**Kick-off memo: positive pressure workstation for solid-phase extraction**

Public food-safety and forensic laboratories clean up samples in 96-well format before analysis. Their purchasing office tenders for a benchtop workstation that doses solvents into a plate and then pushes them through with gas. We plan 300 a year.

**Labware**
- Filter and collection plates with the ANSI/SLAS footprint (127.76 x 85.48 mm, wells at 9 mm), 14.35, 31 and 44 mm high. A plate with its liquid weighs up to 1.5 kg.
- Any number from 1 to 96 of loose 1 mL columns, 57 mm long.
- Flow-through goes to waste or to a collection plate, without crossing between wells.

**Performance**
- 0 to 5 bar of nitrogen on all wells, round or square. House gas is 5.5 to 7 bar. Wells that run dry must not rob the others.
- At least 16 liquids connected at once.
- 1 mL into all 96 wells within 3 minutes.

**Safety and environment**
- Methanol, acetonitrile, ethyl acetate and dilute acids, as liquid and vapour. A spilt plate must not reach the electrics.
- No powered motion within reach may press a hand with more than 150 N. After a stop, or loss of power or gas, the plate must be free.

**Site**
- Bench space 600 mm deep and 420 mm wide, under a shelf at 700 mm.
- At most 50 kg, for two people to lift.
- Mains 100 to 240 V, a DN 40 extraction hose and an 8 mm waste tube.

**Cost**
- Factory cost 9,000 euros, with no more than 10,000 euros for tools made only for this product. Tenders are scored on price and on repair on site, so wearing parts must be replaceable with hand tools.

The designer's answer:

## What 5 bar on 96 wells asks for

The gas pushes the sealing head off the plate. On round wells of 7 mm that is 96 x 38.5 mm² x 0.5 MPa = 1,850 N. On square wells of 8.2 mm it is 3,230 N. This force sizes the clamp, the rack and the deck. Everything else is light: the plate weighs 15 N and the dosing head about 5 N.

## Pulling the manifold down from below

A motor and screw could clamp, but a small stepper on a 2 mm lead gives some 150 N, a twentieth of the need. The gas is already on the bench, so air cylinders do it for less money.

Cylinders above the manifold lose on height. The open lid ends 557 mm above the bench, and a cylinder with 110 mm of stroke is 159 mm long: 716 mm, under a shelf at 700. They therefore hang under the deck and push a crosshead down, and two 12 mm rods pull the manifold after it.

One cylinder of 80 mm bore gives 5,027 mm² x 0.7 MPa x 0.9 = 3,170 N at 7 bar, just too little. One of 100 mm doesn't fit between the rod guides, whose flanges leave 94 mm. Two of 63 mm, one behind the other, give 3,080 N at 5.5 bar and 3,920 N at 7, with a tenth taken off for seals. Each piston rod floats 0.5 mm sideways in the crosshead, so only the two ground rods guide.

The force runs through plate, rack holder and deck back to the cylinders, and the covers carry none of it. Each holder wall takes 1,960 N, about 7 mm off its centre. On 125 x 5.5 mm that is some 25 MPa, against 275 MPa yield for 6061-T6.

## A clamp that a hand survives

The stroke runs on 0.25 bar: 156 N of gas plus 41 N of weight, less 60 N from two return springs, is 137 N. Full pressure needs two consents: a stroke transmitter that shows the manifold at plate height, and a safety timer set to 3 s for a stroke of 2.2 s. Opening uses 0.1 bar: 58 + 123 - 41 = 140 N. Without gas the springs lift the manifold off the plate and hold it up.

## Sharing gas and liquid evenly

The manifold is a milled lid and port plate, with an O-ring between them and a 2 mm silicone gasket underneath. Inside the O-ring, 116 x 80 mm at 5 bar gives 4,640 N, or 464 N on each of ten M4 screws. Ninety-six sintered restrictors, each rated 0.35 L/min at 1.7 bar, limit what a dry well can take.

Eight syringes, one for each nozzle, would dose most evenly but cost eight drives. I use two pumps, both feeding one gallery in the head. The gallery's bore is 3.5 mm and the nozzles' 0.5 mm, so its section is six times that of all eight nozzles together. Each pump has an 11-port valve: one outlet and ten inlets, twenty liquids in all.

A 10 mL syringe fills a row of eight wells in one stroke. At 10 mm/s, a row takes 4.8 s to draw, 4.8 s to dose and up to 2 s of valve turns. Twelve rows take about 140 s.

## Moving the nozzles, lifting the plate

Carrying the plate to fixed nozzles would drip between there and the trough. So the head moves, and the plate stays over its waste. The head is 316 stainless on two 8 mm rods, and passes 8 mm under the open gasket. Fully out, the rods sag about 0.2 mm under it. The rack rises up to 75 mm to bring the wells near the nozzles.

- **Head:** under 1 kg moves, and needs a few newtons. The motor gives 0.25 N m / 6.4 mm = 39 N through a toothed belt.
- **Lift:** rack and plate weigh about 25 N. At the plungers' current a Tr8x2 screw would give 150 N and stall at 390, too much for a hand, so the driver is set to stall at 100 N. The screw locks itself. Even 390 N, at 87 mm and 75 mm from the rack's centre, would be 34 and 29 N m about two axes, together at most 1,350 N on each of two rail blocks 47 mm apart, rated 5,880 N.
- **Plungers:** I allow 90 N for seal and pressure; the same screw size gives 150 N. At a 390 N stall, 61 mm off the screw, the rail block sees 24 N m of its 36.
- **Valves:** 0.25 N m turning and 0.4 N m at rest. The rotors' friction must be measured.

The lift's nut carries the rack through two springs. If the rack parks 2 mm high, the clamp presses it onto the deck and the screw sees 61 N, not 3,900.

## Three plate heights, one clamp stroke

The gasket closes on anything that stands 41 mm or more above the rack's seat. A longer stroke would lengthen cylinders and rods for the sake of low plates. Loose 15 mm risers make up the height instead. A collar carries a low filter plate right over its collection plate, and a frame holds loose columns. Collection wells end 1.5 to 4 mm inside the skirt above.

## Wet in front, dry behind

A bulkhead splits the housing. The deck in front is a basin 3 mm deep, with collars round rods, stem and hose. It drains into a polypropylene sump under the parked nozzles, as does the waste trough. A level switch there stops the pumps and vents the manifold. Solvent tubes go over the top and down into the chamber, never through the electrics bay. A fan keeps that bay above the chamber's pressure, and vapour leaves by a DN 40 duct.

## Plates, because 300 a year pays for no moulds

The tool budget rules out a set of moulds for the housing. Sides, deck, base and bulkhead are laser blanks in 6061, then milled, or only drilled and tapped; covers are cut and, at the rear and the visor, bent. This asks for flat parts, threads in few directions and corner radii that a cutter can reach. Steel plate would be cheaper, but base, deck and bulkhead come to about 9 kg in aluminium and 26 in steel, which takes the machine past 50 kg. The gasket is cut with a steel-rule die, which the budget can bear.

Cylinders, rails, syringes, valves, motors and safety relays are bought. One axis board design serves three places, each with two motors on a shared serial bus. Keyed plugs and edged windows in the bulkhead take the cables.

## Building and repairing it

Feet, posts and four of the six cross bars go on the base; the other two follow with the sides. The deck is built aside with sump, guides, cylinders, lift, rods and manifold, and the bulkhead with electrics and dispenser. Then come top, sides, pumps, covers and panes. The rods' feet are tightened with the clamp shut, where the bushes set them. The pumps go in from the side, with syringes and valves outside, and the plungers' guards go on after them. The trough lifts out when the rack is up.

## Check against the brief

- **5 bar:** met on round wells at 5.5 bar supply: 3,080 N, less 82 of springs over weight, against 1,850. Missed on square wells at 5.5 bar, since 3,080 N is less than 3,230; they need close to 7 bar. The controller limits gas to what the clamp seals. A pressure booster must give the clamp 7 bar, and so 3,920 N, at every site; its price and room are to be worked out. Whether the 3,920 - 82 - 3,230 = 608 N beyond the gas's push seals square rims is to be tested.
- **Labware and 1.5 kg:** met: with risers all three plates stand 44 mm or more, over the 41 needed, and the lift has 38 N for 25 by calculation. Loose columns over a 14.35 mm collection plate take four risers, so four are supplied. Crossing between wells is to be tested.
- **Dry wells:** flow limited; evenness to be tested.
- **Liquids:** met, 20 against 16.
- **Dosing time:** about 140 s by calculation. Bubble-free filling and even nozzles are to be tested.
- **150 N:** met by the head (60 N peak). The clamp closes with 137 N by calculation, but springs 5% weak make that 140 and a regulator 0.01 bar high adds 6, so it is to be measured. Together that is 146 N; steeper springs, with 55 N open and the same 123 N shut, would reach 151. With springs 5% strong and the regulator high, opening starts at 152 N, but it is under 150 after 4 mm, with 120 mm still free above the manifold. The lift's driver is set to stall at 100 N, 125 with the rack's weight, which leaves 150 x 100 / 390 = 38 N to lift 25; both are to be measured. The light curtain protects a hand at the rack as well. The plungers can reach 390 N at a stall and need too much force for such a setting, so each moves behind a guard on two screws, which comes off to change a syringe.
- **Plate free after a stop:** to be tested. Without gas the springs lift with 123 - 41 = 82 N, against up to 62 N of seal friction. A head stopped over the plate is pushed back by hand.
- **Spill and vapour:** to be tested. The light curtain stands in the vapour, so the extraction flow that keeps this under its explosive limit must be worked out.
- **Solvents:** wetted dosing parts suit them. Ethyl acetate would attack acrylic panes and swell a lid seal and grommets of FKM. So, at a higher price, the panes are toughened glass, held by screwed clips because holes so near the edge would break it, the bent visor is aluminium sheet, the lid seal FFKM and the grommets EPDM. Ethyl acetate also swells the silicone gasket and attacks the touch panel's PC-ABS, so both materials must change.
- **Size:** met by the machine itself, about 543 x 381 mm, and 615 high over the solvent tubes. The user's tubes and hoses must bend within the 57 and 39 mm that are left. Elbows for duct and waste tube aren't in the model yet, and must be shown to fit.
- **Mass:** met, 38.9 kg, to be weighed.
- **Connections:** met: 100 to 240 V supply, 40 mm spigot, union for 8 mm tube.
- **Repair with hand tools:** met for syringes and panes, and for the gasket with the port plate that it is glued to, on ten screws. Guide bushes and restrictors are pressed in, so they are changed together with the part that holds them.
- **Cost:** not costed. Parts must be priced against 9,000 euros, and the die against 10,000, before release. Air clamping, shared motors and boards, and plates without moulds serve it.

Two weak spots remain. The curtain stands closer to the clamp than ISO 13855 asks, so the low closing force is the real protection. A risk assessment must show that it is enough alone, or the curtain moves forward. And the two rods stand in one line, so they can't take the full force off centre; plates must load them centrally. An end row of loose columns puts 400 N on them at 49.5 mm before the frame's border bears; their screws and bushes have to be worked out for that 20 N m.

## Square wells come first

The model that follows doesn't have the booster, and that holds up its release. The booster must stay within the 11.1 kg left below 50.

design.py (build123d, millimetres) builds the pieces and their assembly, and ends with product, the parts list, where each made piece names the folder of its shop programs. Its other words: bodies: what moves as one, the first standing still; joins: how the copies of a body hold; joints: a tree, each at 0 in the pose drawn; stops: copies that meet at the end of a range; couples: gears, screws, belts and cables; springs: their two ends; cables: drawn only; order: each copy with the way it comes from, and how far; show: about six seconds of the product at work; beside: lies by the product; carries: the load of its use; yearly: how many are made in a year; spec: the ratings, loads, sizes and flows of such a product; drives: what moves each axis; tools: tool points with their payload; unit: two parts of one bought reducer or screw. Part 1 of 4:

FILE: design.py
"""Positive pressure workstation for solid-phase extraction: manifold clamp, dispense head, rack lift and two syringe pumps."""
import functools
import math

from build123d import *


# ---------------------------------------------------------------- sizes
# Housing. x runs from the rear to the front, y from the pump side to the far side.
LENGTH, WIDTH, HEIGHT = 495, 330, 600
SIDE, EDGE_R, RECESS = 8, 1.5, 3
INNER = WIDTH - 2 * SIDE
END_X, WALL_Y, FACE_Y = LENGTH / 2, INNER / 2, WIDTH / 2
SEAM_X, SEAM = -110, 0.6
REAR_R, FRONT_R, LOBE_R, ARCH_R = 45, 60, 14, 20
LOBE_Z, ARCH_Z, LOBE_X, ARCH_LEAN = 2, 26, (-175, 185), 9
WINDOW_X, WINDOW_TOP, WINDOW_R, LEDGE = (-54, 196), 551, (4, 26), 15
WINDOW_SILL, FAR_SILL, HATCH_Z = 340, 388, (75, 310)  # the rail between window and hatch
SHEET_TOP, PANE_GAP = 348, 0.6
GLASS_LAP, PANE_CLIP = 3.5, (12, 6.5, 2)  # the glass lies this far on the ledge; a clip's width, reach outward and thickness over the glass
BASE_T, BAR, DECK_T, DECK_Z, TOP_T, TOP_Z = 6, 12, 12, 330, 8, 599.5  # plate thicknesses
DECK_RIM, DECK_EDGE, DECK_PAD, DECK_COLLAR = 3, 6, 9, 28  # the deck's floor lies this far under its rim and its collars
DECK_PLATE, DECK_TOP = DECK_T + DECK_RIM, DECK_Z + DECK_RIM
BASE_Z, DECK_LOW, TOP_LOW = ARCH_Z + BASE_T, DECK_Z - DECK_T, TOP_Z - TOP_T
LOW_ROW, MID_ROW, TOP_ROW = BASE_Z + BAR / 2, DECK_Z - DECK_T / 2, TOP_Z - TOP_T / 2
REAR_BARS, FRONT_BARS, BAR_HOLES = (-226, -119), (-62, 224.5), (-100, 100)
TOP_SCREW_X, EDGE_SCREW, EDGE_SCREW_SEAT = (-121, -62, 177.5), (-182, 597), 5.5
TOP_X = (REAR_R - END_X, END_X - FRONT_R)
BULKHEAD_X, BULKHEAD_T = -68, 8
BAY_X = BULKHEAD_X - BULKHEAD_T
COVER_T, FRONT_T, COVER_W, COVER_LOW, COVER_LAP, REAR_X, FRONT_X = 2, 3, INNER - 1, 24, 19, -244, 230.5
VISOR_T, VISOR_LOW = 3, 525
POST_D, POSTS = 12, [(x, y) for x in (-40, 185) for y in (-145, 145)]
FOOT_D, FOOT_SEAT, FEET = 28, 16, [(x, y) for x in (-85, 205) for y in (-126, 126)]
CURTAIN_X, CURTAIN_Z, CURTAIN_T, CURTAIN_HOLES = (207, 229), (334, 554), 12, [(213, 344.5), (213, 540)]
CURTAIN_AT = (sum(CURTAIN_X) / 2, WALL_Y - CURTAIN_T / 2)
SEAL_D, LABEL, LABELS = 16, 26, [(-217.5, 398), (-217.5, 122)]

# Labware: ANSI/SLAS 1 and 4.
PLATE_L, PLATE_W, PLATE_R, WELL, COLUMNS, ROWS = 127.76, 85.48, 3.2, 9, 12, 8
WELLS = [(WELL * (i - (COLUMNS - 1) / 2), WELL * (j - (ROWS - 1) / 2)) for i in range(COLUMNS) for j in range(ROWS)]
NEST_PLAY, NEST_R, NEST_LEAD = 0.6, 1.5, 1.5  # a nest takes corners down to the standard's R1.58
NEST_WINDOW, WINDOW_LEAD = (125.8, 83.5, 2.2), 1  # passes the largest body of ANSI/SLAS 3, 125.2 x 82.9, and leaves a ledge of 1 for the skirt above
PLATFORM_T, RIM_W, RIM_H, RIM_GAP = 5, 2, 3, 32
RISERS, RISERS_AT, RISER_H, RISER_FOOT, RISER_PLAY = 4, (100, 225), 15, 5.5, 0.2
ELUTION_SEAT, FLANGE_ROOM = 12.5, 8.5  # over the foot of a collection plate; the tallest flange of ANSI/SLAS 3 is 8
FRAME_H, COLUMN_HOLE = 24, 7.2  # for tabless 1 mL columns, 57 long with a rim of 1
FRAME_HOLLOW, FRAME_RECESS = (122, 80, 6.5, 14), (110, 74, 5.5, 0.8)  # length, width, corner, depth

# Waste: trough and deck pour into a sump under the parked nozzles; the floors of trough and sump fall to their outlets
TROUGH_H, WASTE_WALL, FALL, BASIN_R = 37, 3, 3, 8.5
SPOUT_X, SPOUT_W, SPOUT_H, SPIGOT_D, SPIGOT_BORE, SPIGOT_H = -88, 16, 20, 12, 7, 4
SUMP_X, SUMP_W, SUMP_WALL, SUMP_DEPTH, SUMP_FLOOR, SUMP_DRAIN_Y, SUMP_FLANGE = (7, 53.5), 82, 5, 42, 8, 26, (8, 10)
SUMP_LIP, SUMP_R, SUMP_CORNER, LEVEL_AT = 1, 6.5, 4, (-15, -15)  # the deck overhangs the sump's walls by the lip
SUMP_GROOVE, SUMP_GROOVE_W, SUMP_GROOVE_DEPTH, SUMP_CORD = (SUMP_X[1] - SUMP_X[0] - SUMP_WALL, SUMP_W - SUMP_WALL, SUMP_R + SUMP_WALL / 2), 2.1, 1.1, 1.5
DRAIN_AT, DRAIN_UNION, DRAIN_D, DRAIN_FITTING_H = (0, 55), (16, 22), 8, 20
GAS_THREAD, PORT_THREAD = 9.73, 6.35  # G1/8 and 1/4-28 UNF

# Manifold clamp.
WELL_X, ROD_Y, ROD_D, CLAMP_STROKE, CLAMP_FORCE = 131, 68, 12, 110, (3080, 3920)
STROKE_BAR = (0.25, 0.1)  # the gas pressures that close and open the clamp
GASKET_Z, GASKET, GASKET_R, GASKET_HOLE = 528, (138, 84, 2), 3, 3
PORT_PLATE, CHAMBER, FRIT = (146, 104, 11), (108, 72, 3), (4, 3)
GROOVE, GROOVE_W, GROOVE_DEPTH, CORD = (116, 80, 9), 2.8, 1.5, 2
LID, LID_R, LID_SOCKET, INLET = (155, 164, 16), (6, 28), 3, (-4, -30)
PORT_Z = GASKET_Z + GASKET[2]
LID_Z = PORT_Z + PORT_PLATE[2]
CYLINDER, CYLINDER_BORE, CYLINDER_HOLES, CYLINDER_L, PISTON_OUT = 75.5, 63, 56.5, 49 + CLAMP_STROKE, 8  # ISO 21287
CYLINDER_X, CYLINDER_SEAT, CYLINDER_PLAY, PISTON_T, TRANSMITTER = 39, 5, 0.5, 15, (13, 12, 141)
CYLINDER_Z, CYLINDER_CAP, CYLINDER_PORTS = DECK_LOW + CYLINDER_SEAT, (CYLINDER_L - CLAMP_STROKE - PISTON_T) / 2, (-18, 14 - CYLINDER_L)
CROSSHEAD_T, CROSSHEAD_WEB, CROSSHEAD_Z = 12, 5.8, CYLINDER_Z - CYLINDER_L - PISTON_OUT
FLOAT_SLEEVE, FLOAT_HOLE = (10.2, 13, 6), 14  # each piston rod floats 0.5 aside and 0.2 along, so that only the two rods guide
GUIDE_D, GUIDE_L, GUIDE_FLANGE, GUIDE_SPIGOT, GUIDE_PCD, BUSH = 22, 48, (42, 6), 20, 32, (14, 15)
BUSH_PLAY = 0.1  # as bought; pressing in takes 0.03 of it
CROSSHEAD_TIP, SPRING_Y, ANCHOR, ANCHOR_EYE = (22, 60), 72, (4, 6), (6, 2.5)  # an anchor is (thread, depth), its eye (how far out, bore)
RETURN_SPRING = (1.8, 26, 72)  # wire, outside, free length inside the loops: 0.286 N/mm and 5 N of initial tension
SPRING_LOOP, SPRING_CONE = (14, 8), 8  # each end is wound down over this length to a small loop (outside, height inside)
HOSE_AT, HOSE_HOLE, ELBOW_H, ELBOW_L = (132, -98), 12, 13, 18

# Rack lift.
LIFT_STROKE, LIFT_Y = 75, 75  # the stem stands beside the nozzles' path
HOLDER_X, HOLDER_W, HOLDER_H, HOLDER_WALL, HOLDER_TAIL = (-70, 64.5), 104, 52, 5.5, (9, 12)
HOLDER_LIP, HOLDER_LEDGE, HOLDER_BOW, FRONT_LIP_W = 5, 4, 4, 56
UPRIGHT_T, UPRIGHT_Z, CHEEK_T, CHEEK_SEAM = 23, (334, 396), 4, (2, 2, 0.8)  # a seam is (place, width, depth)
UPRIGHT_EAR, UPRIGHT_BRIDGE, UPRIGHT_ARCH, UPRIGHT_R = 15, (23, 38), 28, 5.5
UPRIGHT_X = WELL_X + HOLDER_X[0] - UPRIGHT_T
STEM_T, STEM_W, STEM_FOOT, STEM_Z, STEM_GAP, STEM_COLLAR = 8, 40, (-25, 28), (145, 356), 2, 5
STEM_X = UPRIGHT_X - STEM_T
LIFT_POST_T, LIFT_POST_Y, LIFT_SHELF_T, LIFT_SHELF_Z = 12, (-20, 42), 6, 138
LIFT_RAIL_Z, LIFT_BLOCK_Z, LIFT_NUT_Z, LIFT_NUT = 230, (216, 169), 155, (11, 34, 20)
SHOULDER, SHOULDER_Y, BRACKET_W = (6, 40, 5, 9.5), 11, 50  # ISO 7379: shoulder, its length, thread, its length
FLOAT_SPRING, FLOAT_ROOM = (1, 9, 29), SHOULDER[1] - LIFT_NUT[2]  # wire, outside, free length: 2.8 N/mm, solid at 9
LIFT_SCREW_X, LEAD, FLAG = UPRIGHT_X + BAR / 2, 2, (17, 1, 18)

# Dispense head.
HEAD_RANGE, HEAD_HOME = (-10, 150), -2  # its sensor is on only while the head is parked clear of the lid
HEAD_X, HEAD_Z, HEAD_L, HEAD_W, HEAD_LOW, HEAD_HIGH = 19, 501, 25, 80, -12, 19
HEAD_STEP, HEAD_NOSE, NOZZLE_X, GALLERY_D, FEED_Y, FEED_DEPTH = (6, 13), (6.5, 20, -4, 11), 14, 3.5, (-6, 6), 9
NOZZLE_D, NOZZLE_PORT, NOZZLE_BORES = 4, (6, 8), (1.5, 0.5)  # the fine bore makes a jet and shares the flow evenly
PLUG_PORT = (5, 6.5)  # a port is (thread, depth)
HEAD_RODS, HEAD_ROD_D, HEAD_ROD_SEAT, BUSHING = [(-20, 6), (20, -6)], 8, 9, (15, 45)
BLOCK_L, BLOCK_W, BLOCK_Z, BLOCK_STEP = 46, 60, (-25, 19), (8, 10)
BLOCK_SLITS, BLOCK_SLIT = (-2.5, -10), (2, 1)  # along both sides; they stop short of the bushings
TUBE_CHANNEL, TUBES_AT, TUBE_LOOP = (18, -4), (65, 0), (-24, 36)  # width and floor in the guide block; entry in the top; centre and radius of the loop
YOKE_T, YOKE_X = 6, BAY_X - HEAD_RANGE[1]
BELT_Y, BELT_Z, BELT_W, BELT_T, TEETH, BELT_PITCH, PULLEY_R, PULLEY_BELT = 41, 511, 6, 0.8, 20, 2, 6.1, 11
IDLER_FOOT, IDLER_STUD = BLOCK_W / 2 - BELT_Y, (5, 8)
HEAD_MOTOR_X, HEAD_CENTRES, DRIVE_PLATE_Y, DRIVE_PLATE_T, DRIVE_PLATE_Z = -221.5, 190, 54, 6, (462, 534)
ARM_L, ARM_W, ARM_H, ARM_PAD, ARM_STEP, JAW_T, FINGER_Z = 35, 18, 10, 12, 2, 3, 478
JAW_GROOVE, JAW_GROOVES, BELT_SET = (1, 0.8), [BELT_PITCH * k for k in range(-2, 3)], 2.5  # BELT_SET: how far a motor slides to tension its belt
ARM_Z = BELT_Z - PULLEY_R - BELT_T

# Syringe pump, from the middle of its face; y runs into the housing.
PUMP_X, PUMP_Z, PLUNGER_STROKE = -164, (462.5, 180.5), 60
FACE, PUMP_HOLES, PUMP_OPENING, SLOT_W = (68, 265, 5), (56, 250), (62, 238), 10
VALVE_Z, VALVE_D, VALVE_L, VALVE_NOSE, VALVE_FLAT = 91, 48, 30, (32, 9), 15.5
VALVE_HOLES, PORT_FLOOR, PORT_TILT = [(0, 11), (-6, -9), (6, -9)], 16, 40
REAR_PORTS, FRONT_PORTS = (-110, -47, -19, 19, 47, 104), (-61, -33, 33, 61, 116)  # from the top; the first is the outlet
SYRINGE_Y, BARREL_D, BARREL_L, SYRINGE_BORE, CAP_D, CAP_H, NECK_D, BARREL_FOOT = -17, 26, 66, 14.6, 27, 9.5, 12, 5  # 10 mL
COLLAR, COLLAR_SLIT, COLLAR_SEAM, PIN_Z, PIN_D, PIN_BORE, PIN_SEAT, CLIP_X = (38, 26, 8), 3, 1, -20, 9, 4.3, 9, -10
CUP, CUP_FLANGE, CUP_WALL, CUP_DEPTH = (35, 25, 39.5), 2, 3, 22
GUARD, GUARD_FOOT, GUARD_Z = (19, 29.5, 2.5), (21, 3), (-92, -14)  # width, depth and wall; the foot's edge and thickness; from the drip cup to the syringe
SPINE_X, SPINE_T, SPINE_Y, SPINE_Z = 22, 8, 128, (-110, 117)
SHELF_T, LOW_SHELF_Z, TOP_SHELF_Z, SCREW_Y, PUMP_CENTRES = 8, -93, 24, 44, 40
PUMP_RAIL_Y, PUMP_RAIL_Z, PUMP_BLOCK_Z, CARRIAGE_TOP, CARRIAGE_SIDE, FLAG_Y, FLAG_H = 23, -34.5, -2, 13, 12, 9, 8
VALVE_PLATE_Y, VALVE_PLATE_T, COUPLING_Y, COUPLING, COUPLING_DISC, TENON = 35, 6, 19, (16, 22), 7, (4, 3)

# Bought units. A rail is (width, height, length, hole pitch, screw grip); its block (width, length, height, holes across, holes along).
MOTOR, MOTOR_L, MOTOR_HOLES, MOTOR_PILOT, SHAFT_D, SHAFT_L = 42.3, 40, 31, 22, 5, 24  # NEMA 17
RAIL_12, PUMP_RAIL, BLOCK_12 = (12, 8, 170, 25, 3.5), (12, 8, 115, 25, 3.5), (27, 45.4, 13, 20, 20)  # MGN12H
BEARING, BEARING_SEAT, SENSOR_HOLES = (5, 16, 5), 15.99, 19  # 625 in an N7 seat
SHIM = (10, 15.9, 1.5)  # DIN 988 10 x 16; 1 to 2 thick, picked at assembly for 0.02 to 0.07 of end play in the lead screw
LIFT_POST_X = STEM_X - BLOCK_12[2]

# Electrics and gas, as (y, z) on the bulkhead, the rear cover or the front cover
AXIS_BOARD, MAIN_BOARD, BOARD_T, BOARD_R, BOARD_INSET, SPACER_H, SOCKET_H, PLUG_H = (60, 90), (100, 120), 1.6, 2, 4, 5, 4, 9
AXIS_SOCKETS = {"bus": (-25, 0), "motor A": (-10, -39), "motor B": (-10, 39), "home A": (25, 15), "home B": (25, 30), "encoder A": (11, -39), "encoder B": (-25.5, 24), "parked": (-25.5, -24)}
MAIN_SOCKETS = {"power": (-43, 20), "fan": (-44, 42), "bus 1": (44, 40), "bus 2": (44, 20), "bus 3": (44, 0), "clamp": (37, -41), "vent": (35, -53), "regulator": (22, -53), "stroke": (9, -53),
                "reset": (-1, -53), "screen": (-14, -53), "stop": (-28, -53), "emitter": (15, -41), "receiver": (-38, -41), "guard": (-8, 52), "contact": (-8, 30), "parked": (32, -9),
                "timer": (-28, 52), "level": (-19, -44)}
SUPPLY_AT, SUPPLY = (94, 190), (97, 159, 30)
MAINS_AT, MAINS_CUT, EARTH_AT, FAN_AT, FILTER_AT, VENTS_AT = (110, 80), (28, 48), (65, 80), (70, 400), (105, 260), (-90, 110)
FRAME_EARTH_AT, LUG_T, LOCK_NUT_H, FAN_T, EDGING = (55, 60), 0.8, 5, 25, 1.2
DUCT_AT, DUCT_D, DUCT_WALL, DUCT_HOLE, DUCT_OUT = (126, 479), 40, 1.8, 46, (4, 30)  # DN 40, for the laboratory's extraction hose
DIN_AT, RELAY, DIN_RAIL = (10, 222), (22.5, 99, 114.5), (66, 35, 27, 7.5, 1)  # IEC 60715 TH 35
SCREEN_AT, SCREEN, STOP_AT, RESET_AT = (-20, 215), (200, 140), (120, 270), (120, 170)
CLAMP_VALVE_AT, REGULATOR_AT, VENT_VALVE_AT = (-116, 170), (-50, 170), (10, 170)
CABLE_WINDOW, HOSE_WINDOW, WINDOW_CORNER = (20, 145, 280, 310), (-25, 35, 55, 105), 10

PITCH = {2.5: 0.45, 3: 0.5, 4: 0.7, 5: 0.8, 6: 1, 8: 1.25, 10: 1.5, PORT_THREAD: 0.907, GAS_THREAD: 0.907}
CLEARANCE = {2.5: 2.9, 3: 3.4, 4: 4.5, 5: 5.5, 6: 6.6, 8: 9, 10: 11}
FIT, PRESS, LEAD_IN, REAMED = 0.03, 0.03, 0.4, 0.2  # off the shaft of a running fit; on the shaft of a press fit; at the mouth of a seat; left for a reamer
LASER_PLAY = 0.6  # more clearance in screw holes that the laser cuts
UP, DOWN, FRONT, REAR, FAR, NEAR = (0, 0, 1), (0, 0, -1), (1, 0, 0), (-1, 0, 0), (0, 1, 0), (0, -1, 0)
ABOVE, BELOW = (Align.CENTER, Align.CENTER, Align.MIN), (Align.CENTER, Align.CENTER, Align.MAX)
SIDES = (-1, 1)


# ---------------------------------------------------------------- features
def spot(point, way, across=None):
    """A place whose z axis points that way."""
    return Location(Plane(point, x_dir=across or (FAR if way[0] else FRONT), z_dir=way))


def spots(way, points):
    return [spot(point, way) for point in points]


def grid(a, b):
    return [(i * a / 2, j * b / 2) for i in SIDES for j in SIDES]


def ring(d, count, first=0):
    return [(d / 2 * math.cos(a), d / 2 * math.sin(a)) for a in (math.radians(first + 360 * k / count) for k in range(count))]


def on(place, points, z=0, flip=False):
    """Places at these points of another place's plane."""
    return [place * Pos(x, y, z) * Rot(180 * flip, 0, 0) for x, y in points]


def outline(*corners):
    """A face through corners (x, y) or (x, y, radius)."""
    with BuildSketch() as face:
        Polygon(*[corner[:2] for corner in corners], align=None)
        for x, y, radius in (corner for corner in corners if len(corner) == 3):
            fillet(face.vertices().sort_by_distance((x, y, 0))[0], radius)
    return face.sketch if face.face().normal_at().Z > 0 else Sketch([-face.face()])


def oblong(x0, x1, y0, y1, radius, right=None):
    """A rectangle with round corners; those at x1 may have a radius of their own."""
    return outline((x0, y0, radius), (x1, y0, right or radius), (x1, y1, right or radius), (x0, y1, radius))


def mirrored(*corners):
    """A face from the corners of its far half."""
    return outline(*corners, *[(x, -y, *radius) for x, y, *radius in corners[::-1]])


def footprint(play, radius):
    """The ANSI/SLAS 1 footprint, this much longer and wider."""
    x, y = (PLATE_L + play) / 2, (PLATE_W + play) / 2
    return oblong(-x, x, -y, y, radius)


def nest(top, depth):
    """A pocket for a plate's skirt, with a lead-in all round."""
    with BuildPart() as mouth:
        extrude(Plane.XY.offset(top - NEST_LEAD) * footprint(NEST_PLAY + 2 * NEST_LEAD, NEST_R + NEST_LEAD), depth)
        chamfer(mouth.faces().sort_by(Axis.Z)[0].edges(), NEST_LEAD)
    extrude(Plane.XY.offset(top) * footprint(NEST_PLAY, NEST_R), depth, dir=DOWN, mode=Mode.SUBTRACT)
    add(mouth.part, mode=Mode.SUBTRACT)


def centred(length, width, radius):
    return oblong(-length / 2, length / 2, -width / 2, width / 2, radius)


def nest_window(height, mouth=None):
    """Lets the body of a collection plate rise into the skirt of the plate above. mouth: the height of its lead-in from below."""
    length, width, radius = NEST_WINDOW
    extrude(centred(length, width, radius), height, mode=Mode.SUBTRACT)
    if mouth:
        with BuildPart() as funnel:
            extrude(Plane.XY.offset(mouth + WINDOW_LEAD) * centred(length + 2 * WINDOW_LEAD, width + 2 * WINDOW_LEAD, radius + WINDOW_LEAD), 2 * WINDOW_LEAD, dir=DOWN)
            chamfer(funnel.faces().sort_by(Axis.Z)[-1].edges(), WINDOW_LEAD)
        add(funnel.part, mode=Mode.SUBTRACT)


def block(x0, x1, y0, y1, z0, z1, mode=Mode.ADD):
    with Locations(((x0 + x1) / 2, (y0 + y1) / 2, (z0 + z1) / 2)):
        Box(abs(x1 - x0), abs(y1 - y0), abs(z1 - z0), mode=mode)


def boss(places, d, height, start=0):
    with Locations(*[place * Pos(0, 0, start) for place in places]):
        Cylinder(d / 2, height, align=ABOVE)


def drill(places, d, depth, start=0):
    with Locations(*[place * Pos(0, 0, -start) for place in places]):
        Cylinder(d / 2, depth, align=BELOW, mode=Mode.SUBTRACT)


def tapped(places, d, depth, start=0):
    """A blind thread, with the tap drill's room under it."""
    drill(places, d, depth, start)
    drill(places, round(d - PITCH[d], 2), depth + 2 * PITCH[d], start)


def seat(places, d, depth):
    """A bore that something fits in, with a lead-in."""
    drill(places, d, depth)
    with Locations(*places):
        Cone(d / 2, d / 2 + LEAD_IN, LEAD_IN, align=BELOW, mode=Mode.SUBTRACT)


def seal_groove(place, path, width, depth):
    """For an O-ring that lies along a rounded rectangle."""
    with BuildSketch(place) as band:
        RectangleRounded(path[0] + width, path[1] + width, path[2] + width / 2)
        RectangleRounded(path[0] - width, path[1] - width, path[2] - width / 2, mode=Mode.SUBTRACT)
    extrude(band.sketch, -depth, mode=Mode.SUBTRACT)


def spun(*points):
    """Turns a profile of (radius, z) about the z axis."""
    revolve(Plane.XZ * outline(*points), Axis.Z)


def threads(places, d, depth, male=False):
    return [{"male": male, "d": d, "pitch": PITCH.get(d, 1.5), "from": list(place.position), "to": list((place * Pos(0, 0, -depth)).position)} for place in places]


HERE = Pos()
HEADS = {"Cap": "ISO4762", "Button": "ISO7380", "Pan": "ISO7045", "Sunk": "ISO10642", "Set": "ISO4026",
         "Sealing": "countersunk socket sealing screw, PTFE under the head and on the thread,"}


class Screws:
    """Like screws in one joint. seats: where the heads bear; grip: from there to the tapped piece; units: the assemblies that have this joint."""
    sets = []

    def __init__(self, head, d, length, seats, grip=0, units=(HERE,)):
        self.head, self.d, self.length, self.seats, self.grip = head, d, length, seats, grip
        self.piece, self.standard = f"{head} screw M{d}x{length}", f"{HEADS[head]} M{d}x{length}"
        self.places = [unit * seat for unit in units for seat in seats]
        self.before = sum(len(other.places) for other in Screws.sets if other.piece == self.piece)
        Screws.sets.append(self)

    def names(self, unit=0):
        return [f"{self.piece}-{self.before + unit * len(self.seats) + k + 1}" for k in range(len(self.seats))]

    def seen_from(self, at):
        return [at.inverse() * seat for seat in self.seats]

    def clear(self, at=HERE, counterbore=None, play=0):
        """Clearance holes in the piece that stands at this place, with the seats of the heads."""
        seats = self.seen_from(at)
        drill(seats, CLEARANCE[self.d] + play, self.grip)
        if counterbore:
            drill(seats, counterbore, 10, -10)
        if self.head in ("Sunk", "Sealing"):
            with Locations(*seats):
                Cone(self.d / 2, 1.12 * self.d, 0.62 * self.d, align=BELOW, mode=Mode.SUBTRACT)

    def tap(self, at=HERE, through=None):
        """Threads in the piece that stands at this place: through that thickness, or blind."""
        if through:
            drill(self.seen_from(at), self.d, through, self.grip)
        else:
            tapped(self.seen_from(at), self.d, math.ceil(2 * (self.length - self.grip + 2 * PITCH[self.d])) / 2, self.grip)


# ---------------------------------------------------------------- places
AT_SIDE = {side: Pos(0, side * WALL_Y, 0) for side in SIDES}
AT_PANE = {side: Pos(0, side * (FACE_Y - RECESS), 0) for side in SIDES}
AT_BASE, AT_DECK, AT_TOP, AT_BULKHEAD = Pos(0, 0, ARCH_Z), Pos(0, 0, DECK_LOW), Pos(0, 0, TOP_LOW), Pos(BAY_X, 0, 0)
AT_REAR_COVER, AT_FRONT_COVER, AT_VISOR = Pos(REAR_X, 0, 0), Pos(FRONT_X, 0, 0), Pos(TOP_X[1], 0, TOP_LOW)
AT_BARS = [Pos(x, 0, LOW_ROW) for x in REAR_BARS + FRONT_BARS] + [Pos(x, 0, MID_ROW) * Rot(0, 90, 0) for x in REAR_BARS]
AT_CURTAINS = [Pos(0, side * CURTAIN_AT[1], 0) for side in SIDES]

AT_LID, AT_PORT_PLATE, AT_CROSSHEAD = Pos(WELL_X, 0, LID_Z), Pos(WELL_X, 0, PORT_Z), Pos(WELL_X, 0, CROSSHEAD_Z)
AT_GUIDES = [Pos(WELL_X, side * ROD_Y, DECK_LOW) for side in SIDES]
AT_CYLINDERS = [Pos(WELL_X + side * CYLINDER_X, 0, CYLINDER_Z) for side in SIDES]
AIR_PORTS = [spot((0, -CYLINDER / 2, z), NEAR, REAR) for z in CYLINDER_PORTS]
AT_LID_ELBOW, AT_TRANSMITTER = AT_LID * spot((*INLET, LID[2]), UP, NEAR), AT_CYLINDERS[1] * Pos(0, CYLINDER / 2, -CYLINDER_L / 2)

LOW_ANCHORS = [AT_CROSSHEAD * spot((-side * CROSSHEAD_TIP[0], side * SPRING_Y, -CROSSHEAD_T / 2), (-side, 0, 0)) for side in SIDES]
TOP_ANCHORS = [spot((WELL_X - side * (CROSSHEAD_TIP[0] + ANCHOR_EYE[0]), side * SPRING_Y, DECK_LOW), DOWN, FAR) for side in SIDES]
HOOK_PLAY = (ANCHOR_EYE[1] - RETURN_SPRING[0]) / 2 - 0.1
AT_SPRINGS = [Pos(at.position.X, at.position.Y, CROSSHEAD_Z - CROSSHEAD_T / 2 + HOOK_PLAY) for at in TOP_ANCHORS]
SPRING_L = DECK_LOW - ANCHOR_EYE[0] - HOOK_PLAY - AT_SPRINGS[0].position.Z

AT_RISERS = [Pos(*RISERS_AT, k * RISER_H) for k in range(RISERS)]
AT_ELUTION_COLLAR = AT_RISERS[-1] * Pos(0, 0, RISER_H)
AT_TROUGH, AT_SUMP, AT_DRAIN = Pos(WELL_X, 0, DECK_Z + PLATFORM_T), Pos(0, 0, DECK_LOW), spot((DRAIN_AT[0], FACE_Y, DRAIN_AT[1]), FAR)
SUMP_OUTLET, LEVEL_PORT = spot((sum(SUMP_X) / 2, SUMP_DRAIN_Y, -SUMP_DEPTH), DOWN), spot((SUMP_X[0], *LEVEL_AT), REAR)
TROUGH_SLOPE, SUMP_SLOPE = Pos(SPOUT_X, 0, WASTE_WALL) * Rot(0, -FALL, 0), Pos(0, SUMP_DRAIN_Y, SUMP_FLOOR - SUMP_DEPTH) * Rot(-FALL, 0, 0)

AT_HOLDER, AT_UPRIGHT, AT_STEM = Pos(WELL_X, 0, DECK_Z), Pos(UPRIGHT_X, 0, UPRIGHT_Z[0]), Pos(STEM_X, LIFT_Y, STEM_Z[0])
AT_CHEEKS = [Pos(UPRIGHT_X + UPRIGHT_T, side * (HOLDER_W + CHEEK_T) / 2, UPRIGHT_Z[1]) for side in SIDES]
AT_LIFT_POST, AT_LIFT_SHELF = Pos(LIFT_POST_X, LIFT_Y, DECK_LOW), Pos(LIFT_SCREW_X, LIFT_Y, LIFT_SHELF_Z)
AT_LIFT_MOTOR, AT_LIFT_NUT = AT_LIFT_SHELF * Pos(0, 0, -LIFT_SHELF_T) * Rot(0, 0, 180), Pos(LIFT_SCREW_X, LIFT_Y, LIFT_NUT_Z)
AT_LIFT_BRACKET, SHOULDERS = AT_LIFT_NUT * Pos(0, 0, SHOULDER[1]), [(0, side * SHOULDER_Y) for side in SIDES]
AT_LIFT_RAIL, *AT_LIFT_BLOCKS = (spot((LIFT_POST_X, LIFT_Y, z), FRONT, UP) for z in (LIFT_RAIL_Z, *LIFT_BLOCK_Z))
AT_FLAG = Pos(UPRIGHT_X, LIFT_Y + STEM_FOOT[1], STEM_Z[0] + 2)
AT_LIFT_SENSOR = spot((LIFT_POST_X, LIFT_Y + STEM_FOOT[1] + FLAG[1] / 2, STEM_Z[0] + 4), FRONT, NEAR)

AT_HEAD, AT_GUIDE_BLOCK, AT_YOKE = Pos(HEAD_X, 0, HEAD_Z), Pos(BULKHEAD_X, 0, HEAD_Z), Pos(YOKE_X, 0, HEAD_Z)
AT_ARM, AT_JAW = Pos(YOKE_X, BELT_Y, ARM_Z), Pos(YOKE_X + ARM_L - ARM_PAD / 2, BELT_Y, ARM_Z + BELT_T)
AT_DRIVE_PLATE = Pos(HEAD_MOTOR_X, DRIVE_PLATE_Y, BELT_Z)
AT_HEAD_MOTOR = spot((HEAD_MOTOR_X, DRIVE_PLATE_Y + DRIVE_PLATE_T, BELT_Z), NEAR, DOWN)
AT_HEAD_PULLEY = spot((HEAD_MOTOR_X, BELT_Y + PULLEY_BELT, BELT_Z), NEAR, DOWN)
AT_IDLER = spot((HEAD_MOTOR_X + HEAD_CENTRES, BELT_Y, BELT_Z), FAR)
AT_HEAD_SENSOR = spot((YOKE_X - YOKE_T / 2 + HEAD_HOME, DRIVE_PLATE_Y, FINGER_Z), NEAR, DOWN)
NOZZLES = spots(DOWN, [(NOZZLE_X, y, HEAD_LOW) for x, y in WELLS[:ROWS]])
GALLERY_ENDS = [spot((NOZZLE_X, side * HEAD_W / 2, 0), (0, side, 0)) for side in SIDES]
FEEDS = spots(REAR, [(0, y, 0) for y in FEED_Y])

PUMPS = [Pos(PUMP_X, RECESS - FACE_Y - FACE[2], z) for z in PUMP_Z]
AT_SPINE, AT_CUP = Pos(SPINE_X, FACE[2], 0), Pos(0, 0, -FACE[1] / 2)
AT_LOW_SHELF, AT_TOP_SHELF, AT_CARRIAGE = Pos(0, SCREW_Y, LOW_SHELF_Z), Pos(0, SCREW_Y, TOP_SHELF_Z), Pos(0, SCREW_Y, CARRIAGE_TOP)
AT_PUMP_RAIL, AT_PUMP_BLOCK = (spot((SPINE_X, PUMP_RAIL_Y, z), REAR, UP) for z in (PUMP_RAIL_Z, PUMP_BLOCK_Z))
AT_PUMP_MOTOR = spot((0, SCREW_Y + PUMP_CENTRES, LOW_SHELF_Z), DOWN, REAR)
AT_PUMP_PULLEYS = [spot((0, y, LOW_SHELF_Z - SHELF_T - 1), DOWN, REAR) for y in (SCREW_Y, SCREW_Y + PUMP_CENTRES)]
AT_PUMP_BEARINGS = [Pos(0, SCREW_Y, LOW_SHELF_Z - BEARING[2]), AT_TOP_SHELF]
AT_VALVE, AT_VALVE_PLATE, AT_COUPLING = spot((0, 0, VALVE_Z), NEAR), Pos(0, VALVE_PLATE_Y, VALVE_Z), spot((0, COUPLING_Y, VALVE_Z), FAR, REAR)
AT_VALVE_MOTOR = spot((0, VALVE_PLATE_Y + VALVE_PLATE_T, VALVE_Z), NEAR, REAR)
AT_SYRINGE, AT_PIN = Pos(0, SYRINGE_Y, VALVE_Z - VALVE_FLAT), spot((0, FACE[2] + 3, PIN_Z), NEAR)
AT_PUMP_SENSOR = spot((SPINE_X, SCREW_Y + FLAG_Y, CARRIAGE_TOP - 2), REAR, FAR)
AT_PUMP_BOARD = spot((SPINE_X - SPACER_H, SPINE_Y - 2 - AXIS_BOARD[0] / 2, 15), REAR, NEAR)
AT_CLIP = spot((-PUMP_HOLES[0] / 2, 0, PUMP_HOLES[1] / 2), NEAR)
VALVE_PORTS = ([Pos(0, 0, 10) * Rot(0, 0, -a) * Rot(-90, 0, 0) * Pos(0, 0, PORT_FLOOR) for a in REAR_PORTS]
               + [Pos(0, 0, 12) * Rot(0, 0, -a) * Rot(PORT_TILT - 90, 0, 0) * Pos(0, 0, PORT_FLOOR) for a in FRONT_PORTS])

AT_MAIN_BOARD, AT_MOTION_BOARD = (spot((BAY_X - SPACER_H, y, z), REAR, NEAR) for y, z in ((95, 395), (-50, 390)))
AT_SUPPLY, AT_DIN_RAIL = (spot((BAY_X, *at), REAR, NEAR) for at in (SUPPLY_AT, DIN_AT))
AT_RELAY, AT_TIMER = on(AT_DIN_RAIL, [(side * (RELAY[0] + 0.5) / 2, 0) for side in SIDES])
AT_DUCT, AT_DUCT_GROMMETS = spot((BULKHEAD_X + DUCT_OUT[0], *DUCT_AT), REAR), spots(FRONT, [(x, *DUCT_AT) for x in (BAY_X, REAR_X - COVER_T)])
AT_CLAMP_VALVE, AT_REGULATOR, AT_VENT_VALVE = spots(FRONT, [(BULKHEAD_X, *at) for at in (CLAMP_VALVE_AT, REGULATOR_AT, VENT_VALVE_AT)])
AT_MAINS, AT_FILTER = (spot((REAR_X - COVER_T, *at), REAR, NEAR) for at in (MAINS_AT, FILTER_AT))
AT_FAN, AT_EARTH = spots(FRONT, [(REAR_X, *FAN_AT), (REAR_X, *EARTH_AT)])
AT_FRAME_EARTH = spot((BAY_X, *FRAME_EARTH_AT), REAR, DOWN)
AT_SCREEN, AT_STOP, AT_RESET = spots(FRONT, [(FRONT_X + FRONT_T, *at) for at in (SCREEN_AT, STOP_AT, RESET_AT)])


def beside(side, depth, points):
    """Places at (x, z) on a side of the housing, that far under its face."""
    return spots((0, side, 0), [(x, side * (FACE_Y - depth), z) for x, z in points])


def pane_holes(z, top=None, low=None):
    """Screws in the middle of the ledge round a window: left, right, and above or below."""
    return ([(WINDOW_X[0] - LEDGE / 2, z), (WINDOW_X[1] + LEDGE / 2, z)] + [(sum(WINDOW_X) / 2, edge + way * LEDGE / 2) for edge, way in ((top, 1), (low, -1)) if edge])


def rail_holes(rail):
    count = int(rail[2] // rail[3] + (rail[2] % rail[3] > 0))
    return [(rail[3] * (k - (count - 1) / 2), 0) for k in range(count)]


def board_holes(board):
    return grid(board[0] - 2 * BOARD_INSET, board[1] - 2 * BOARD_INSET)


# ---------------------------------------------------------------- screws
MOTOR_GRID, SENSOR_PAIR = grid(MOTOR_HOLES, MOTOR_HOLES), [(side * SENSOR_HOLES / 2, 0) for side in SIDES]
SUPPLY_HOLES, VALVE_FEET, FILTER_HOLES, MAINS_HOLES = [(0, -39), (0, 39)], [(0, -10), (0, 25)], [(0, -15), (0, -35)], [(-20, 0), (20, 0)]
FAN_HOLES, SCREEN_HOLES, ROW_OF_3 = grid(50, 50), grid(SCREEN[0] - 10, SCREEN[1] - 10), (-120, 0, 120)

PANEL_SCREWS = {s: Screws("Cap", 3, 12, beside(s, RECESS, [(x, z) for x in REAR_BARS for z in (LOW_ROW, MID_ROW)] + [(TOP_SCREW_X[0], TOP_ROW)]), SIDE - RECESS) for s in SIDES}
EDGE_SCREWS = {s: Screws("Cap", 2.5, 10, beside(s, EDGE_SCREW_SEAT, [EDGE_SCREW]), SIDE - EDGE_SCREW_SEAT) for s in SIDES}
FRAME_SCREWS = {s: Screws("Cap", 3, 12, beside(s, RECESS, [(x, z) for x in FRONT_BARS for z in (LOW_ROW, MID_ROW)] + [(x, TOP_ROW) for x in TOP_SCREW_X[1:]]), SIDE - RECESS) for s in SIDES}
SPINE_BOLTS = {s: Screws("Cap", 4, 12, beside(s, 4, [(BAY_X + BULKHEAD_T / 2, z) for z in (LOW_ROW, MID_ROW)]), SIDE - 4) for s in SIDES}
CURTAIN_SCREWS = {s: Screws("Cap", 3, 10, beside(s, 4, CURTAIN_HOLES), SIDE - 4) for s in SIDES}
PANE_SCREWS = {-1: Screws("Button", 3, 10, beside(-1, -PANE_CLIP[2], pane_holes(443, top=WINDOW_TOP)), RECESS + PANE_CLIP[2]),
               1: Screws("Button", 3, 10, beside(1, -PANE_CLIP[2], pane_holes(470, WINDOW_TOP, FAR_SILL)), RECESS + PANE_CLIP[2])}
SHEET_SCREWS = Screws("Button", 3, 8, beside(-1, 0, pane_holes(183, low=HATCH_Z[0])), RECESS)
BAR_SCREWS = Screws("Cap", 4, 12, spots(DOWN, [(x, y, ARCH_Z) for x in REAR_BARS + FRONT_BARS for y in BAR_HOLES]), BASE_T)
FOOT_SCREWS = Screws("Cap", 4, 16, spots(DOWN, [(x, y, FOOT_SEAT) for x, y in FEET]), ARCH_Z - FOOT_SEAT)
POST_FEET = Screws("Cap", 4, 16, spots(DOWN, [(x, y, ARCH_Z) for x, y in POSTS]), BASE_T)
POST_HEADS = Screws("Sunk", 4, 25, spots(UP, [(x, y, DECK_TOP) for x, y in POSTS]), DECK_PLATE)
BULKHEAD_FEET = Screws("Cap", 4, 16, spots(DOWN, [(BAY_X + BULKHEAD_T / 2, y, ARCH_Z) for y in (-70, 70)]), BASE_T)
DECK_SCREWS = Screws("Cap", 4, 16, spots(REAR, [(BAY_X, y, MID_ROW) for y in ROW_OF_3]), BULKHEAD_T)
TOP_SCREWS = Screws("Sunk", 4, 16, spots(UP, [(BAY_X + BULKHEAD_T / 2, y, TOP_Z) for y in BAR_HOLES]), TOP_T)
VISOR_SCREWS = Screws("Button", 3, 8, spots(DOWN, [(TOP_X[1] - COVER_LAP / 2, y, TOP_LOW - VISOR_T) for y in ROW_OF_3]), VISOR_T)
FRONT_SCREWS = Screws("Button", 3, 8, spots(FRONT, [(FRONT_X + FRONT_T, y, z) for y in ROW_OF_3 for z in (BASE_Z - BASE_T / 2, MID_ROW)]), FRONT_T)
REAR_SCREWS = Screws("Button", 3, 8, spots(REAR, [(REAR_X - COVER_T, y, BASE_Z - BASE_T / 2) for y in ROW_OF_3]), COVER_T)
REAR_STAYS = Screws("Button", 4, 25, spots(REAR, [(REAR_X - COVER_T, y, MID_ROW) for y in BAR_HOLES]), COVER_T + BAR)
LAP_SCREWS = Screws("Sunk", 4, 12, spots(UP, [(TOP_X[0] + COVER_LAP / 2, y, TOP_Z) for y in ROW_OF_3]), TOP_T)

GUIDE_SCREWS = Screws("Cap", 4, 12, [s for at in AT_GUIDES for s in on(at, ring(GUIDE_PCD, 4, 45), -GUIDE_FLANGE[1], True)], GUIDE_FLANGE[1])
CYLINDER_SCREWS = Screws("Sealing", 8, 20, [s for at in AT_CYLINDERS for s in on(at, grid(CYLINDER_HOLES, CYLINDER_HOLES), DECK_Z - CYLINDER_Z)], DECK_Z - CYLINDER_Z)
PISTON_SCREWS = Screws("Button", 10, 20, on(AT_CROSSHEAD, [(s * CYLINDER_X, 0) for s in SIDES], -FLOAT_SLEEVE[2], True), FLOAT_SLEEVE[2])
ROD_FEET = Screws("Cap", 6, 20, on(AT_CROSSHEAD, [(0, s * ROD_Y) for s in SIDES], -CROSSHEAD_WEB, True), CROSSHEAD_WEB)
ROD_HEADS = Screws("Cap", 6, 20, on(AT_LID, [(0, s * ROD_Y) for s in SIDES], LID[2] - 6.5), LID[2] - 6.5 - LID_SOCKET)
LID_SCREWS = Screws("Cap", 4, 20, on(AT_LID, grid(108, 93) + grid(36, 93) + [(-66, 0), (66, 0)], LID[2] - 4.5), LID[2] - 4.5)

PLATFORM_SCREWS = Screws("Sealing", 4, 10, on(AT_TROUGH, [(s * CYLINDER_X, 0) for s in SIDES]), PLATFORM_T)
SUMP_SCREWS = Screws("Cap", 3, 16, on(AT_SUMP * Pos(sum(SUMP_X) / 2, 0), grid(34, SUMP_W + SUMP_FLANGE[0]), -SUMP_FLANGE[1], True), SUMP_FLANGE[1])

LIFT_POST_SCREWS = Screws("Sunk", 5, 25, spots(UP, [(LIFT_POST_X - LIFT_POST_T / 2, LIFT_Y + y, DECK_TOP) for y in (-12, 11, 34)]), DECK_PLATE)
LIFT_SHELF_SCREWS = Screws("Cap", 4, 16, spots(DOWN, [(LIFT_POST_X - LIFT_POST_T / 2, LIFT_Y + y, LIFT_SHELF_Z - LIFT_SHELF_T) for y in (-12, 12)]), LIFT_SHELF_T)
LIFT_MOTOR_SCREWS = Screws("Cap", 3, 10, on(AT_LIFT_MOTOR, MOTOR_GRID, LIFT_SHELF_T), LIFT_SHELF_T)
LIFT_RAIL_SCREWS = Screws("Cap", 3, 8, on(AT_LIFT_RAIL, rail_holes(RAIL_12), RAIL_12[4]), RAIL_12[4])
LIFT_BLOCK_SCREWS = Screws("Cap", 3, 8, [s for at in AT_LIFT_BLOCKS for s in on(at, grid(BLOCK_12[4], BLOCK_12[3]), BLOCK_12[2] + 5)], 5)
BRACKET_SCREWS = Screws("Cap", 4, 20, [AT_LIFT_BRACKET * spot((BAR / 2, side * 19, BAR / 2), FRONT) for side in SIDES], BAR)
STEM_SCREWS = Screws("Sunk", 4, 20, on(spot((STEM_X, LIFT_Y, (UPRIGHT_Z[0] + STEM_Z[1]) / 2), REAR), grid(22, 11)), STEM_T)
CHEEK_SCREWS = Screws("Cap", 2.5, 10, [at * spot((x, s * CHEEK_T / 2, -28.5), (0, s, 0)) for s, at in zip(SIDES, AT_CHEEKS) for x in (-10.5, -4.5)], CHEEK_T)
HOLDER_SCREWS = Screws("Sunk", 4, 30, spots(REAR, [(UPRIGHT_X, s * (HOLDER_W / 2 - 5.5), DECK_Z + HOLDER_H - 5) for s in SIDES]), UPRIGHT_T)
FLAG_SCREWS = Screws("Button", 3, 8, [AT_FLAG * spot((-STEM_T / 2, FLAG[1], z), FAR) for z in (4.5, 13.5)], FLAG[1])
LIFT_SENSOR_SCREWS = Screws("Cap", 3, 8, on(AT_LIFT_SENSOR, SENSOR_PAIR, 3), 3)

GUIDE_BLOCK_SCREWS = Screws("Sunk", 4, 16, spots(REAR, [(BAY_X, y, HEAD_Z + z) for y, z in ((-22, -20), (22, -20), (20, 13))]), BULKHEAD_T)
DRIVE_PLATE_SCREWS = Screws("Cap", 3, 16, spots(FRONT, [(BULKHEAD_X, DRIVE_PLATE_Y + DRIVE_PLATE_T / 2, z) for z in (472, 528)]), BULKHEAD_T)
HEAD_MOTOR_SCREWS = Screws("Cap", 3, 10, on(AT_HEAD_MOTOR, MOTOR_GRID, DRIVE_PLATE_T), DRIVE_PLATE_T)
HEAD_PULLEY_SCREW = Screws("Set", 3, 5, [AT_HEAD_PULLEY * spot((7, 0, 4), FRONT)])
HEAD_SENSOR_SCREWS = Screws("Cap", 3, 8, on(AT_HEAD_SENSOR, SENSOR_PAIR, 3), 3)
YOKE_SCREWS = Screws("Sunk", 4, 16, [AT_YOKE * spot((-YOKE_T, y, z), REAR) for y, z in HEAD_RODS], YOKE_T)
ARM_SCREWS = Screws("Sunk", 3, 12, [AT_ARM * spot((-YOKE_T, s * 4.5, -(ARM_H + ARM_STEP) / 2), REAR) for s in SIDES], YOKE_T)
JAW_SCREWS = Screws("Cap", 2.5, 10, on(AT_JAW, [(0, -6), (0, 6)], JAW_T), JAW_T)
HEAD_ROD_SCREWS = Screws("Set", 4, 16, [AT_HEAD * spot((HEAD_ROD_SEAT / 2, s * HEAD_W / 2, z), (0, s, 0)) for s, (y, z) in zip(SIDES, HEAD_RODS)])

pump_screws = functools.partial(Screws, units=PUMPS)
PUMP_TOP_SCREW = pump_screws("Pan", 3, 10, spots(NEAR, [(PUMP_HOLES[0] / 2, 0, PUMP_HOLES[1] / 2)]), FACE[2])
CLIP_SCREW = pump_screws("Pan", 3, 10, [AT_CLIP * Pos(0, 0, 1)], FACE[2] + 1)
CUP_SCREWS = pump_screws("Pan", 3, 12, spots(NEAR, [(s * PUMP_HOLES[0] / 2, -CUP_FLANGE, -PUMP_HOLES[1] / 2) for s in SIDES]), FACE[2] + CUP_FLANGE)
FACE_SCREW = pump_screws("Pan", 3, 12, spots(NEAR, [(SPINE_X + SPINE_T / 2, 0, -66.5)]), FACE[2])
FACE_SUNK_SCREWS = pump_screws("Sunk", 3, 12, spots(NEAR, [(SPINE_X + SPINE_T / 2, 0, 112), (0, 0, TOP_SHELF_Z + SHELF_T / 2)] + [(x, 0, LOW_SHELF_Z - SHELF_T / 2) for x in (-10, 10)]), FACE[2])
LOW_SHELF_SCREWS = pump_screws("Sunk", 3, 16, spots(FRONT, [(SPINE_X + SPINE_T, y, LOW_SHELF_Z - SHELF_T / 2) for y in (24, 58)]), SPINE_T)
TOP_SHELF_SCREWS = pump_screws("Sunk", 3, 16, spots(FRONT, [(SPINE_X + SPINE_T, y, TOP_SHELF_Z + SHELF_T / 2) for y in (24, 52)]), SPINE_T)
VALVE_PLATE_SCREWS = pump_screws("Sunk", 3, 16, spots(FRONT, [(SPINE_X + SPINE_T, VALVE_PLATE_Y + VALVE_PLATE_T / 2, VALVE_Z + z) for z in (-10, 10)]), SPINE_T)
PUMP_RAIL_SCREWS = pump_screws("Cap", 3, 8, on(AT_PUMP_RAIL, rail_holes(PUMP_RAIL), PUMP_RAIL[4]), PUMP_RAIL[4])
CARRIAGE_SCREWS = pump_screws("Cap", 3, 20, on(AT_PUMP_BLOCK, grid(BLOCK_12[4], BLOCK_12[3]), BLOCK_12[2] + 17), 17)
NUT_SCREWS = pump_screws("Cap", 3, 10, on(AT_CARRIAGE, ring(16, 4, 45), 3.5), 3.5)
PUMP_MOTOR_SCREWS = pump_screws("Cap", 3, 12, on(AT_PUMP_MOTOR, MOTOR_GRID, SHELF_T), SHELF_T)
VALVE_MOTOR_SCREWS = pump_screws("Cap", 3, 10, on(AT_VALVE_MOTOR, MOTOR_GRID, VALVE_PLATE_T), VALVE_PLATE_T)
PULLEY_SCREWS = pump_screws("Set", 3, 5, [at * spot((7, 0, 4), FRONT) for at in AT_PUMP_PULLEYS])
AT_HUBS, HUB_SCREW_Z = [AT_COUPLING * Rot(180, 0, 0), AT_COUPLING], (COUPLING[1] + COUPLING_DISC) / 4
COUPLING_SCREWS = pump_screws("Set", 3, 5, [at * spot((7, 0, HUB_SCREW_Z), FRONT) for at in AT_HUBS])
PUMP_SENSOR_SCREWS = pump_screws("Cap", 3, 8, on(AT_PUMP_SENSOR, SENSOR_PAIR, 3), 3)
PUMP_BOARD_SCREWS = pump_screws("Pan", 3, 12, on(AT_PUMP_BOARD, board_holes(AXIS_BOARD), BOARD_T), BOARD_T + SPACER_H)
VALVE_SCREWS = pump_screws("Cap", 3, 30, on(AT_VALVE, VALVE_HOLES, VALVE_L - 4.5), VALVE_L - 4.5)
COLLAR_SCREW = pump_screws("Cap", 3, 20, [AT_SYRINGE * spot((14, 3 - COLLAR[1] / 2, -COLLAR[2] / 2), NEAR)], (COLLAR[1] + COLLAR_SLIT) / 2 - 3)
PIN_L = AT_PIN.position.Y - SYRINGE_Y - 4
PLUNGER_SCREW = pump_screws("Cap", 4, 45, spots(NEAR, [(0, SYRINGE_Y - 4, PIN_Z)]), 8 + PIN_L + PIN_SEAT)
GUARD_SCREWS = pump_screws("Button", 3, 8, spots(NEAR, [(15.5, -GUARD_FOOT[1], z) for z in (-78, -28)]), GUARD_FOOT[1])

BOARD_SCREWS = Screws("Pan", 3, 12, on(AT_MAIN_BOARD, board_holes(MAIN_BOARD), BOARD_T) + on(AT_MOTION_BOARD, board_holes(AXIS_BOARD), BOARD_T), BOARD_T + SPACER_H)
SUPPLY_SCREWS = Screws("Cap", 3, 12, on(AT_SUPPLY, SUPPLY_HOLES, -BULKHEAD_T, True), BULKHEAD_T)
GAS_VALVE_SCREWS = Screws("Cap", 4, 16, [s for at in (AT_CLAMP_VALVE, AT_REGULATOR, AT_VENT_VALVE) for s in on(at, VALVE_FEET, -BULKHEAD_T, True)], BULKHEAD_T)
FILTER_SCREWS = Screws("Button", 4, 10, on(AT_FILTER, FILTER_HOLES, -COVER_T, True), COVER_T)
FAN_SCREWS = Screws("Button", 4, 35, on(AT_FAN, FAN_HOLES, -COVER_T, True), COVER_T + FAN_T)
MAINS_SCREWS = Screws("Button", 3, 8, on(AT_MAINS, MAINS_HOLES, 3), 3)
SCREEN_SCREWS = Screws("Button", 3, 8, on(AT_SCREEN, SCREEN_HOLES, -FRONT_T, True), FRONT_T)
EARTH_SCREW = Screws("Button", 4, 8, [AT_FRAME_EARTH * Pos(0, 0, LUG_T)], LUG_T)
DIN_SCREWS = Screws("Button", 4, 8, on(AT_DIN_RAIL, [(s * 27, 0) for s in SIDES], DIN_RAIL[4]), DIN_RAIL[4])


# ---------------------------------------------------------------- housing
def side_plane(side, out=0):
    """The plane of (x, z) that far out from the inner face of a side."""
    return Plane.XZ.offset(-side * out)


def side_blank(side, *corners):
    """A side plate with its outer edge rounded."""
    plate = extrude(side_plane(side) * outline(*corners), SIDE, dir=(0, side, 0))
    fillet(plate.faces().sort_by(Axis.Y)[-(side > 0)].edges(), EDGE_R)


def rear_blank(side):
    x = SEAM_X - SEAM / 2
    side_blank(side, (-END_X, LOBE_Z, LOBE_R), (LOBE_X[0], LOBE_Z, 3), (LOBE_X[0] + ARCH_LEAN, ARCH_Z, ARCH_R), (x, ARCH_Z, 2), (x, HEIGHT, 2), (-END_X, HEIGHT, REAR_R))
    PANEL_SCREWS[side].clear(AT_SIDE[side], 6.5)
    EDGE_SCREWS[side].clear(AT_SIDE[side], 6.5)


def frame_blank(side, openings, low):
    """A window frame: its openings, given as faces of (x, z), and the recess for the panes."""
    x = SEAM_X + SEAM / 2
    side_blank(side, (x, ARCH_Z, 2), (LOBE_X[1] - ARCH_LEAN, ARCH_Z, ARCH_R), (LOBE_X[1], LOBE_Z, 3), (END_X, LOBE_Z, LOBE_R), (END_X, HEIGHT, FRONT_R), (x, HEIGHT, 2))
    for opening in openings:
        extrude(side_plane(side) * opening, SIDE, dir=(0, side, 0), mode=Mode.SUBTRACT)
    extrude(side_plane(side, SIDE - RECESS) * recess(low), RECESS, dir=(0, side, 0), mode=Mode.SUBTRACT)
    FRAME_SCREWS[side].clear(AT_SIDE[side], 6.5)
    SPINE_BOLTS[side].clear(AT_SIDE[side], 10)
    CURTAIN_SCREWS[side].clear(AT_SIDE[side], 7)
    PANE_SCREWS[side].tap(AT_SIDE[side], SIDE - RECESS)


def recess(low, gap=0):
    out = LEDGE - gap
    return oblong(WINDOW_X[0] - out, WINDOW_X[1] + out, low - out, WINDOW_TOP + out, 6 - gap, WINDOW_R[1] + out)


def make_window_frame():
    (x0, x1), (small, large) = WINDOW_X, WINDOW_R
    window = outline((x0, WINDOW_SILL, small), (x1, WINDOW_SILL, small), (x1, WINDOW_TOP, large), (x0, WINDOW_TOP, small))
    hatch = outline((x0, HATCH_Z[0], small), (x1, HATCH_Z[0], large), (x1, HATCH_Z[1], small), (x0, HATCH_Z[1], small))
    with BuildPart() as frame:
        frame_blank(-1, [window, hatch], HATCH_Z[0])
        SHEET_SCREWS.tap(AT_SIDE[-1], SIDE - RECESS)
    return frame.part


def make_far_frame():
    with BuildPart() as frame:
        frame_blank(1, [oblong(*WINDOW_X, FAR_SILL, WINDOW_TOP, *WINDOW_R)], FAR_SILL)
        drill([AT_SIDE[1].inverse() * AT_DRAIN], DRAIN_UNION[0] + 0.5, SIDE)
    return frame.part


def pump_recesses():
    with BuildSketch() as recesses:
        with Locations(*[(PUMP_X, z) for z in PUMP_Z]):
            RectangleRounded(FACE[0] + 1, FACE[1] + 1, 3.5)
    return recesses.sketch


def make_pump_panel():
    recesses = side_plane(-1, SIDE - RECESS) * pump_recesses()
    with BuildPart() as panel:
        rear_blank(-1)
        with BuildSketch(side_plane(-1)):
            with Locations(*[(PUMP_X, z) for z in PUMP_Z]):
                RectangleRounded(*PUMP_OPENING, 4)
        extrude(amount=SIDE, mode=Mode.SUBTRACT)
        extrude(recesses, RECESS, mode=Mode.SUBTRACT)
        drill(spots(NEAR, [(PUMP_X + x, -SIDE, z + up) for z in PUMP_Z for x, up in grid(*PUMP_HOLES)]), 3, SIDE)
    return panel.part


def make_far_panel():
    with BuildPart() as panel:
        rear_blank(1)
    return panel.part


def pane_blank(side, low, screws, z0=0, z1=HEIGHT):
    """What fills a recess between two heights, notched round the frame's screws."""
    with BuildSketch() as pane:
        add(recess(low, PANE_GAP))
        with Locations((0, (z0 + z1) / 2)):
            Rectangle(LENGTH, z1 - z0, mode=Mode.INTERSECT)
        with Locations(*CURTAIN_HOLES):
            Circle(4.5, mode=Mode.SUBTRACT)
    extrude(side_plane(side) * pane.sketch, RECESS, dir=(0, side, 0))
    screws.clear(AT_PANE[side], play=LASER_PLAY)


def glass_pane(side, low, low_r):
    """Toughened glass, which takes no holes so near its edge: it ends short of the screws, and clips hold it."""
    x0, x1, top, (small, large) = WINDOW_X[0] - GLASS_LAP, WINDOW_X[1] + GLASS_LAP, WINDOW_TOP + GLASS_LAP, WINDOW_R
    with BuildPart() as pane:
        extrude(side_plane(side) * outline((x0, low, small), (x1, low, low_r), (x1, top, large + GLASS_LAP), (x0, top, small)), RECESS, dir=(0, side, 0))
    return pane.part


def make_near_pane():
    return glass_pane(-1, SHEET_TOP + PANE_GAP, WINDOW_R[0])


def make_far_pane():
    return glass_pane(1, FAR_SILL - GLASS_LAP, WINDOW_R[1] + GLASS_LAP)


def make_pane_clip():
    """From under its screw's head. Its foot stands on the ledge beside the glass, and its lip lies over the glass."""
    (width, out, t), foot = PANE_CLIP, LEDGE / 2 - GLASS_LAP - 0.5
    with BuildPart() as clip:
        extrude(Plane.XZ * outline((-out, -t - RECESS), (foot, -t - RECESS), (foot, -t), (LEDGE / 2, -t), (LEDGE / 2, 0, 1), (-out, 0, 1)), width / 2, both=True)
        drill([HERE], CLEARANCE[3], t + RECESS)
    return clip.part


def make_lower_sheet():
    with BuildPart() as sheet:
        pane_blank(-1, HATCH_Z[0], SHEET_SCREWS, z1=SHEET_TOP)
        with BuildSketch(side_plane(-1)):
            with Locations((FRONT_BARS[0] - 5, MID_ROW)):
                SlotCenterToCenter(10, 7)
        extrude(amount=RECESS, mode=Mode.SUBTRACT)
    return sheet.part
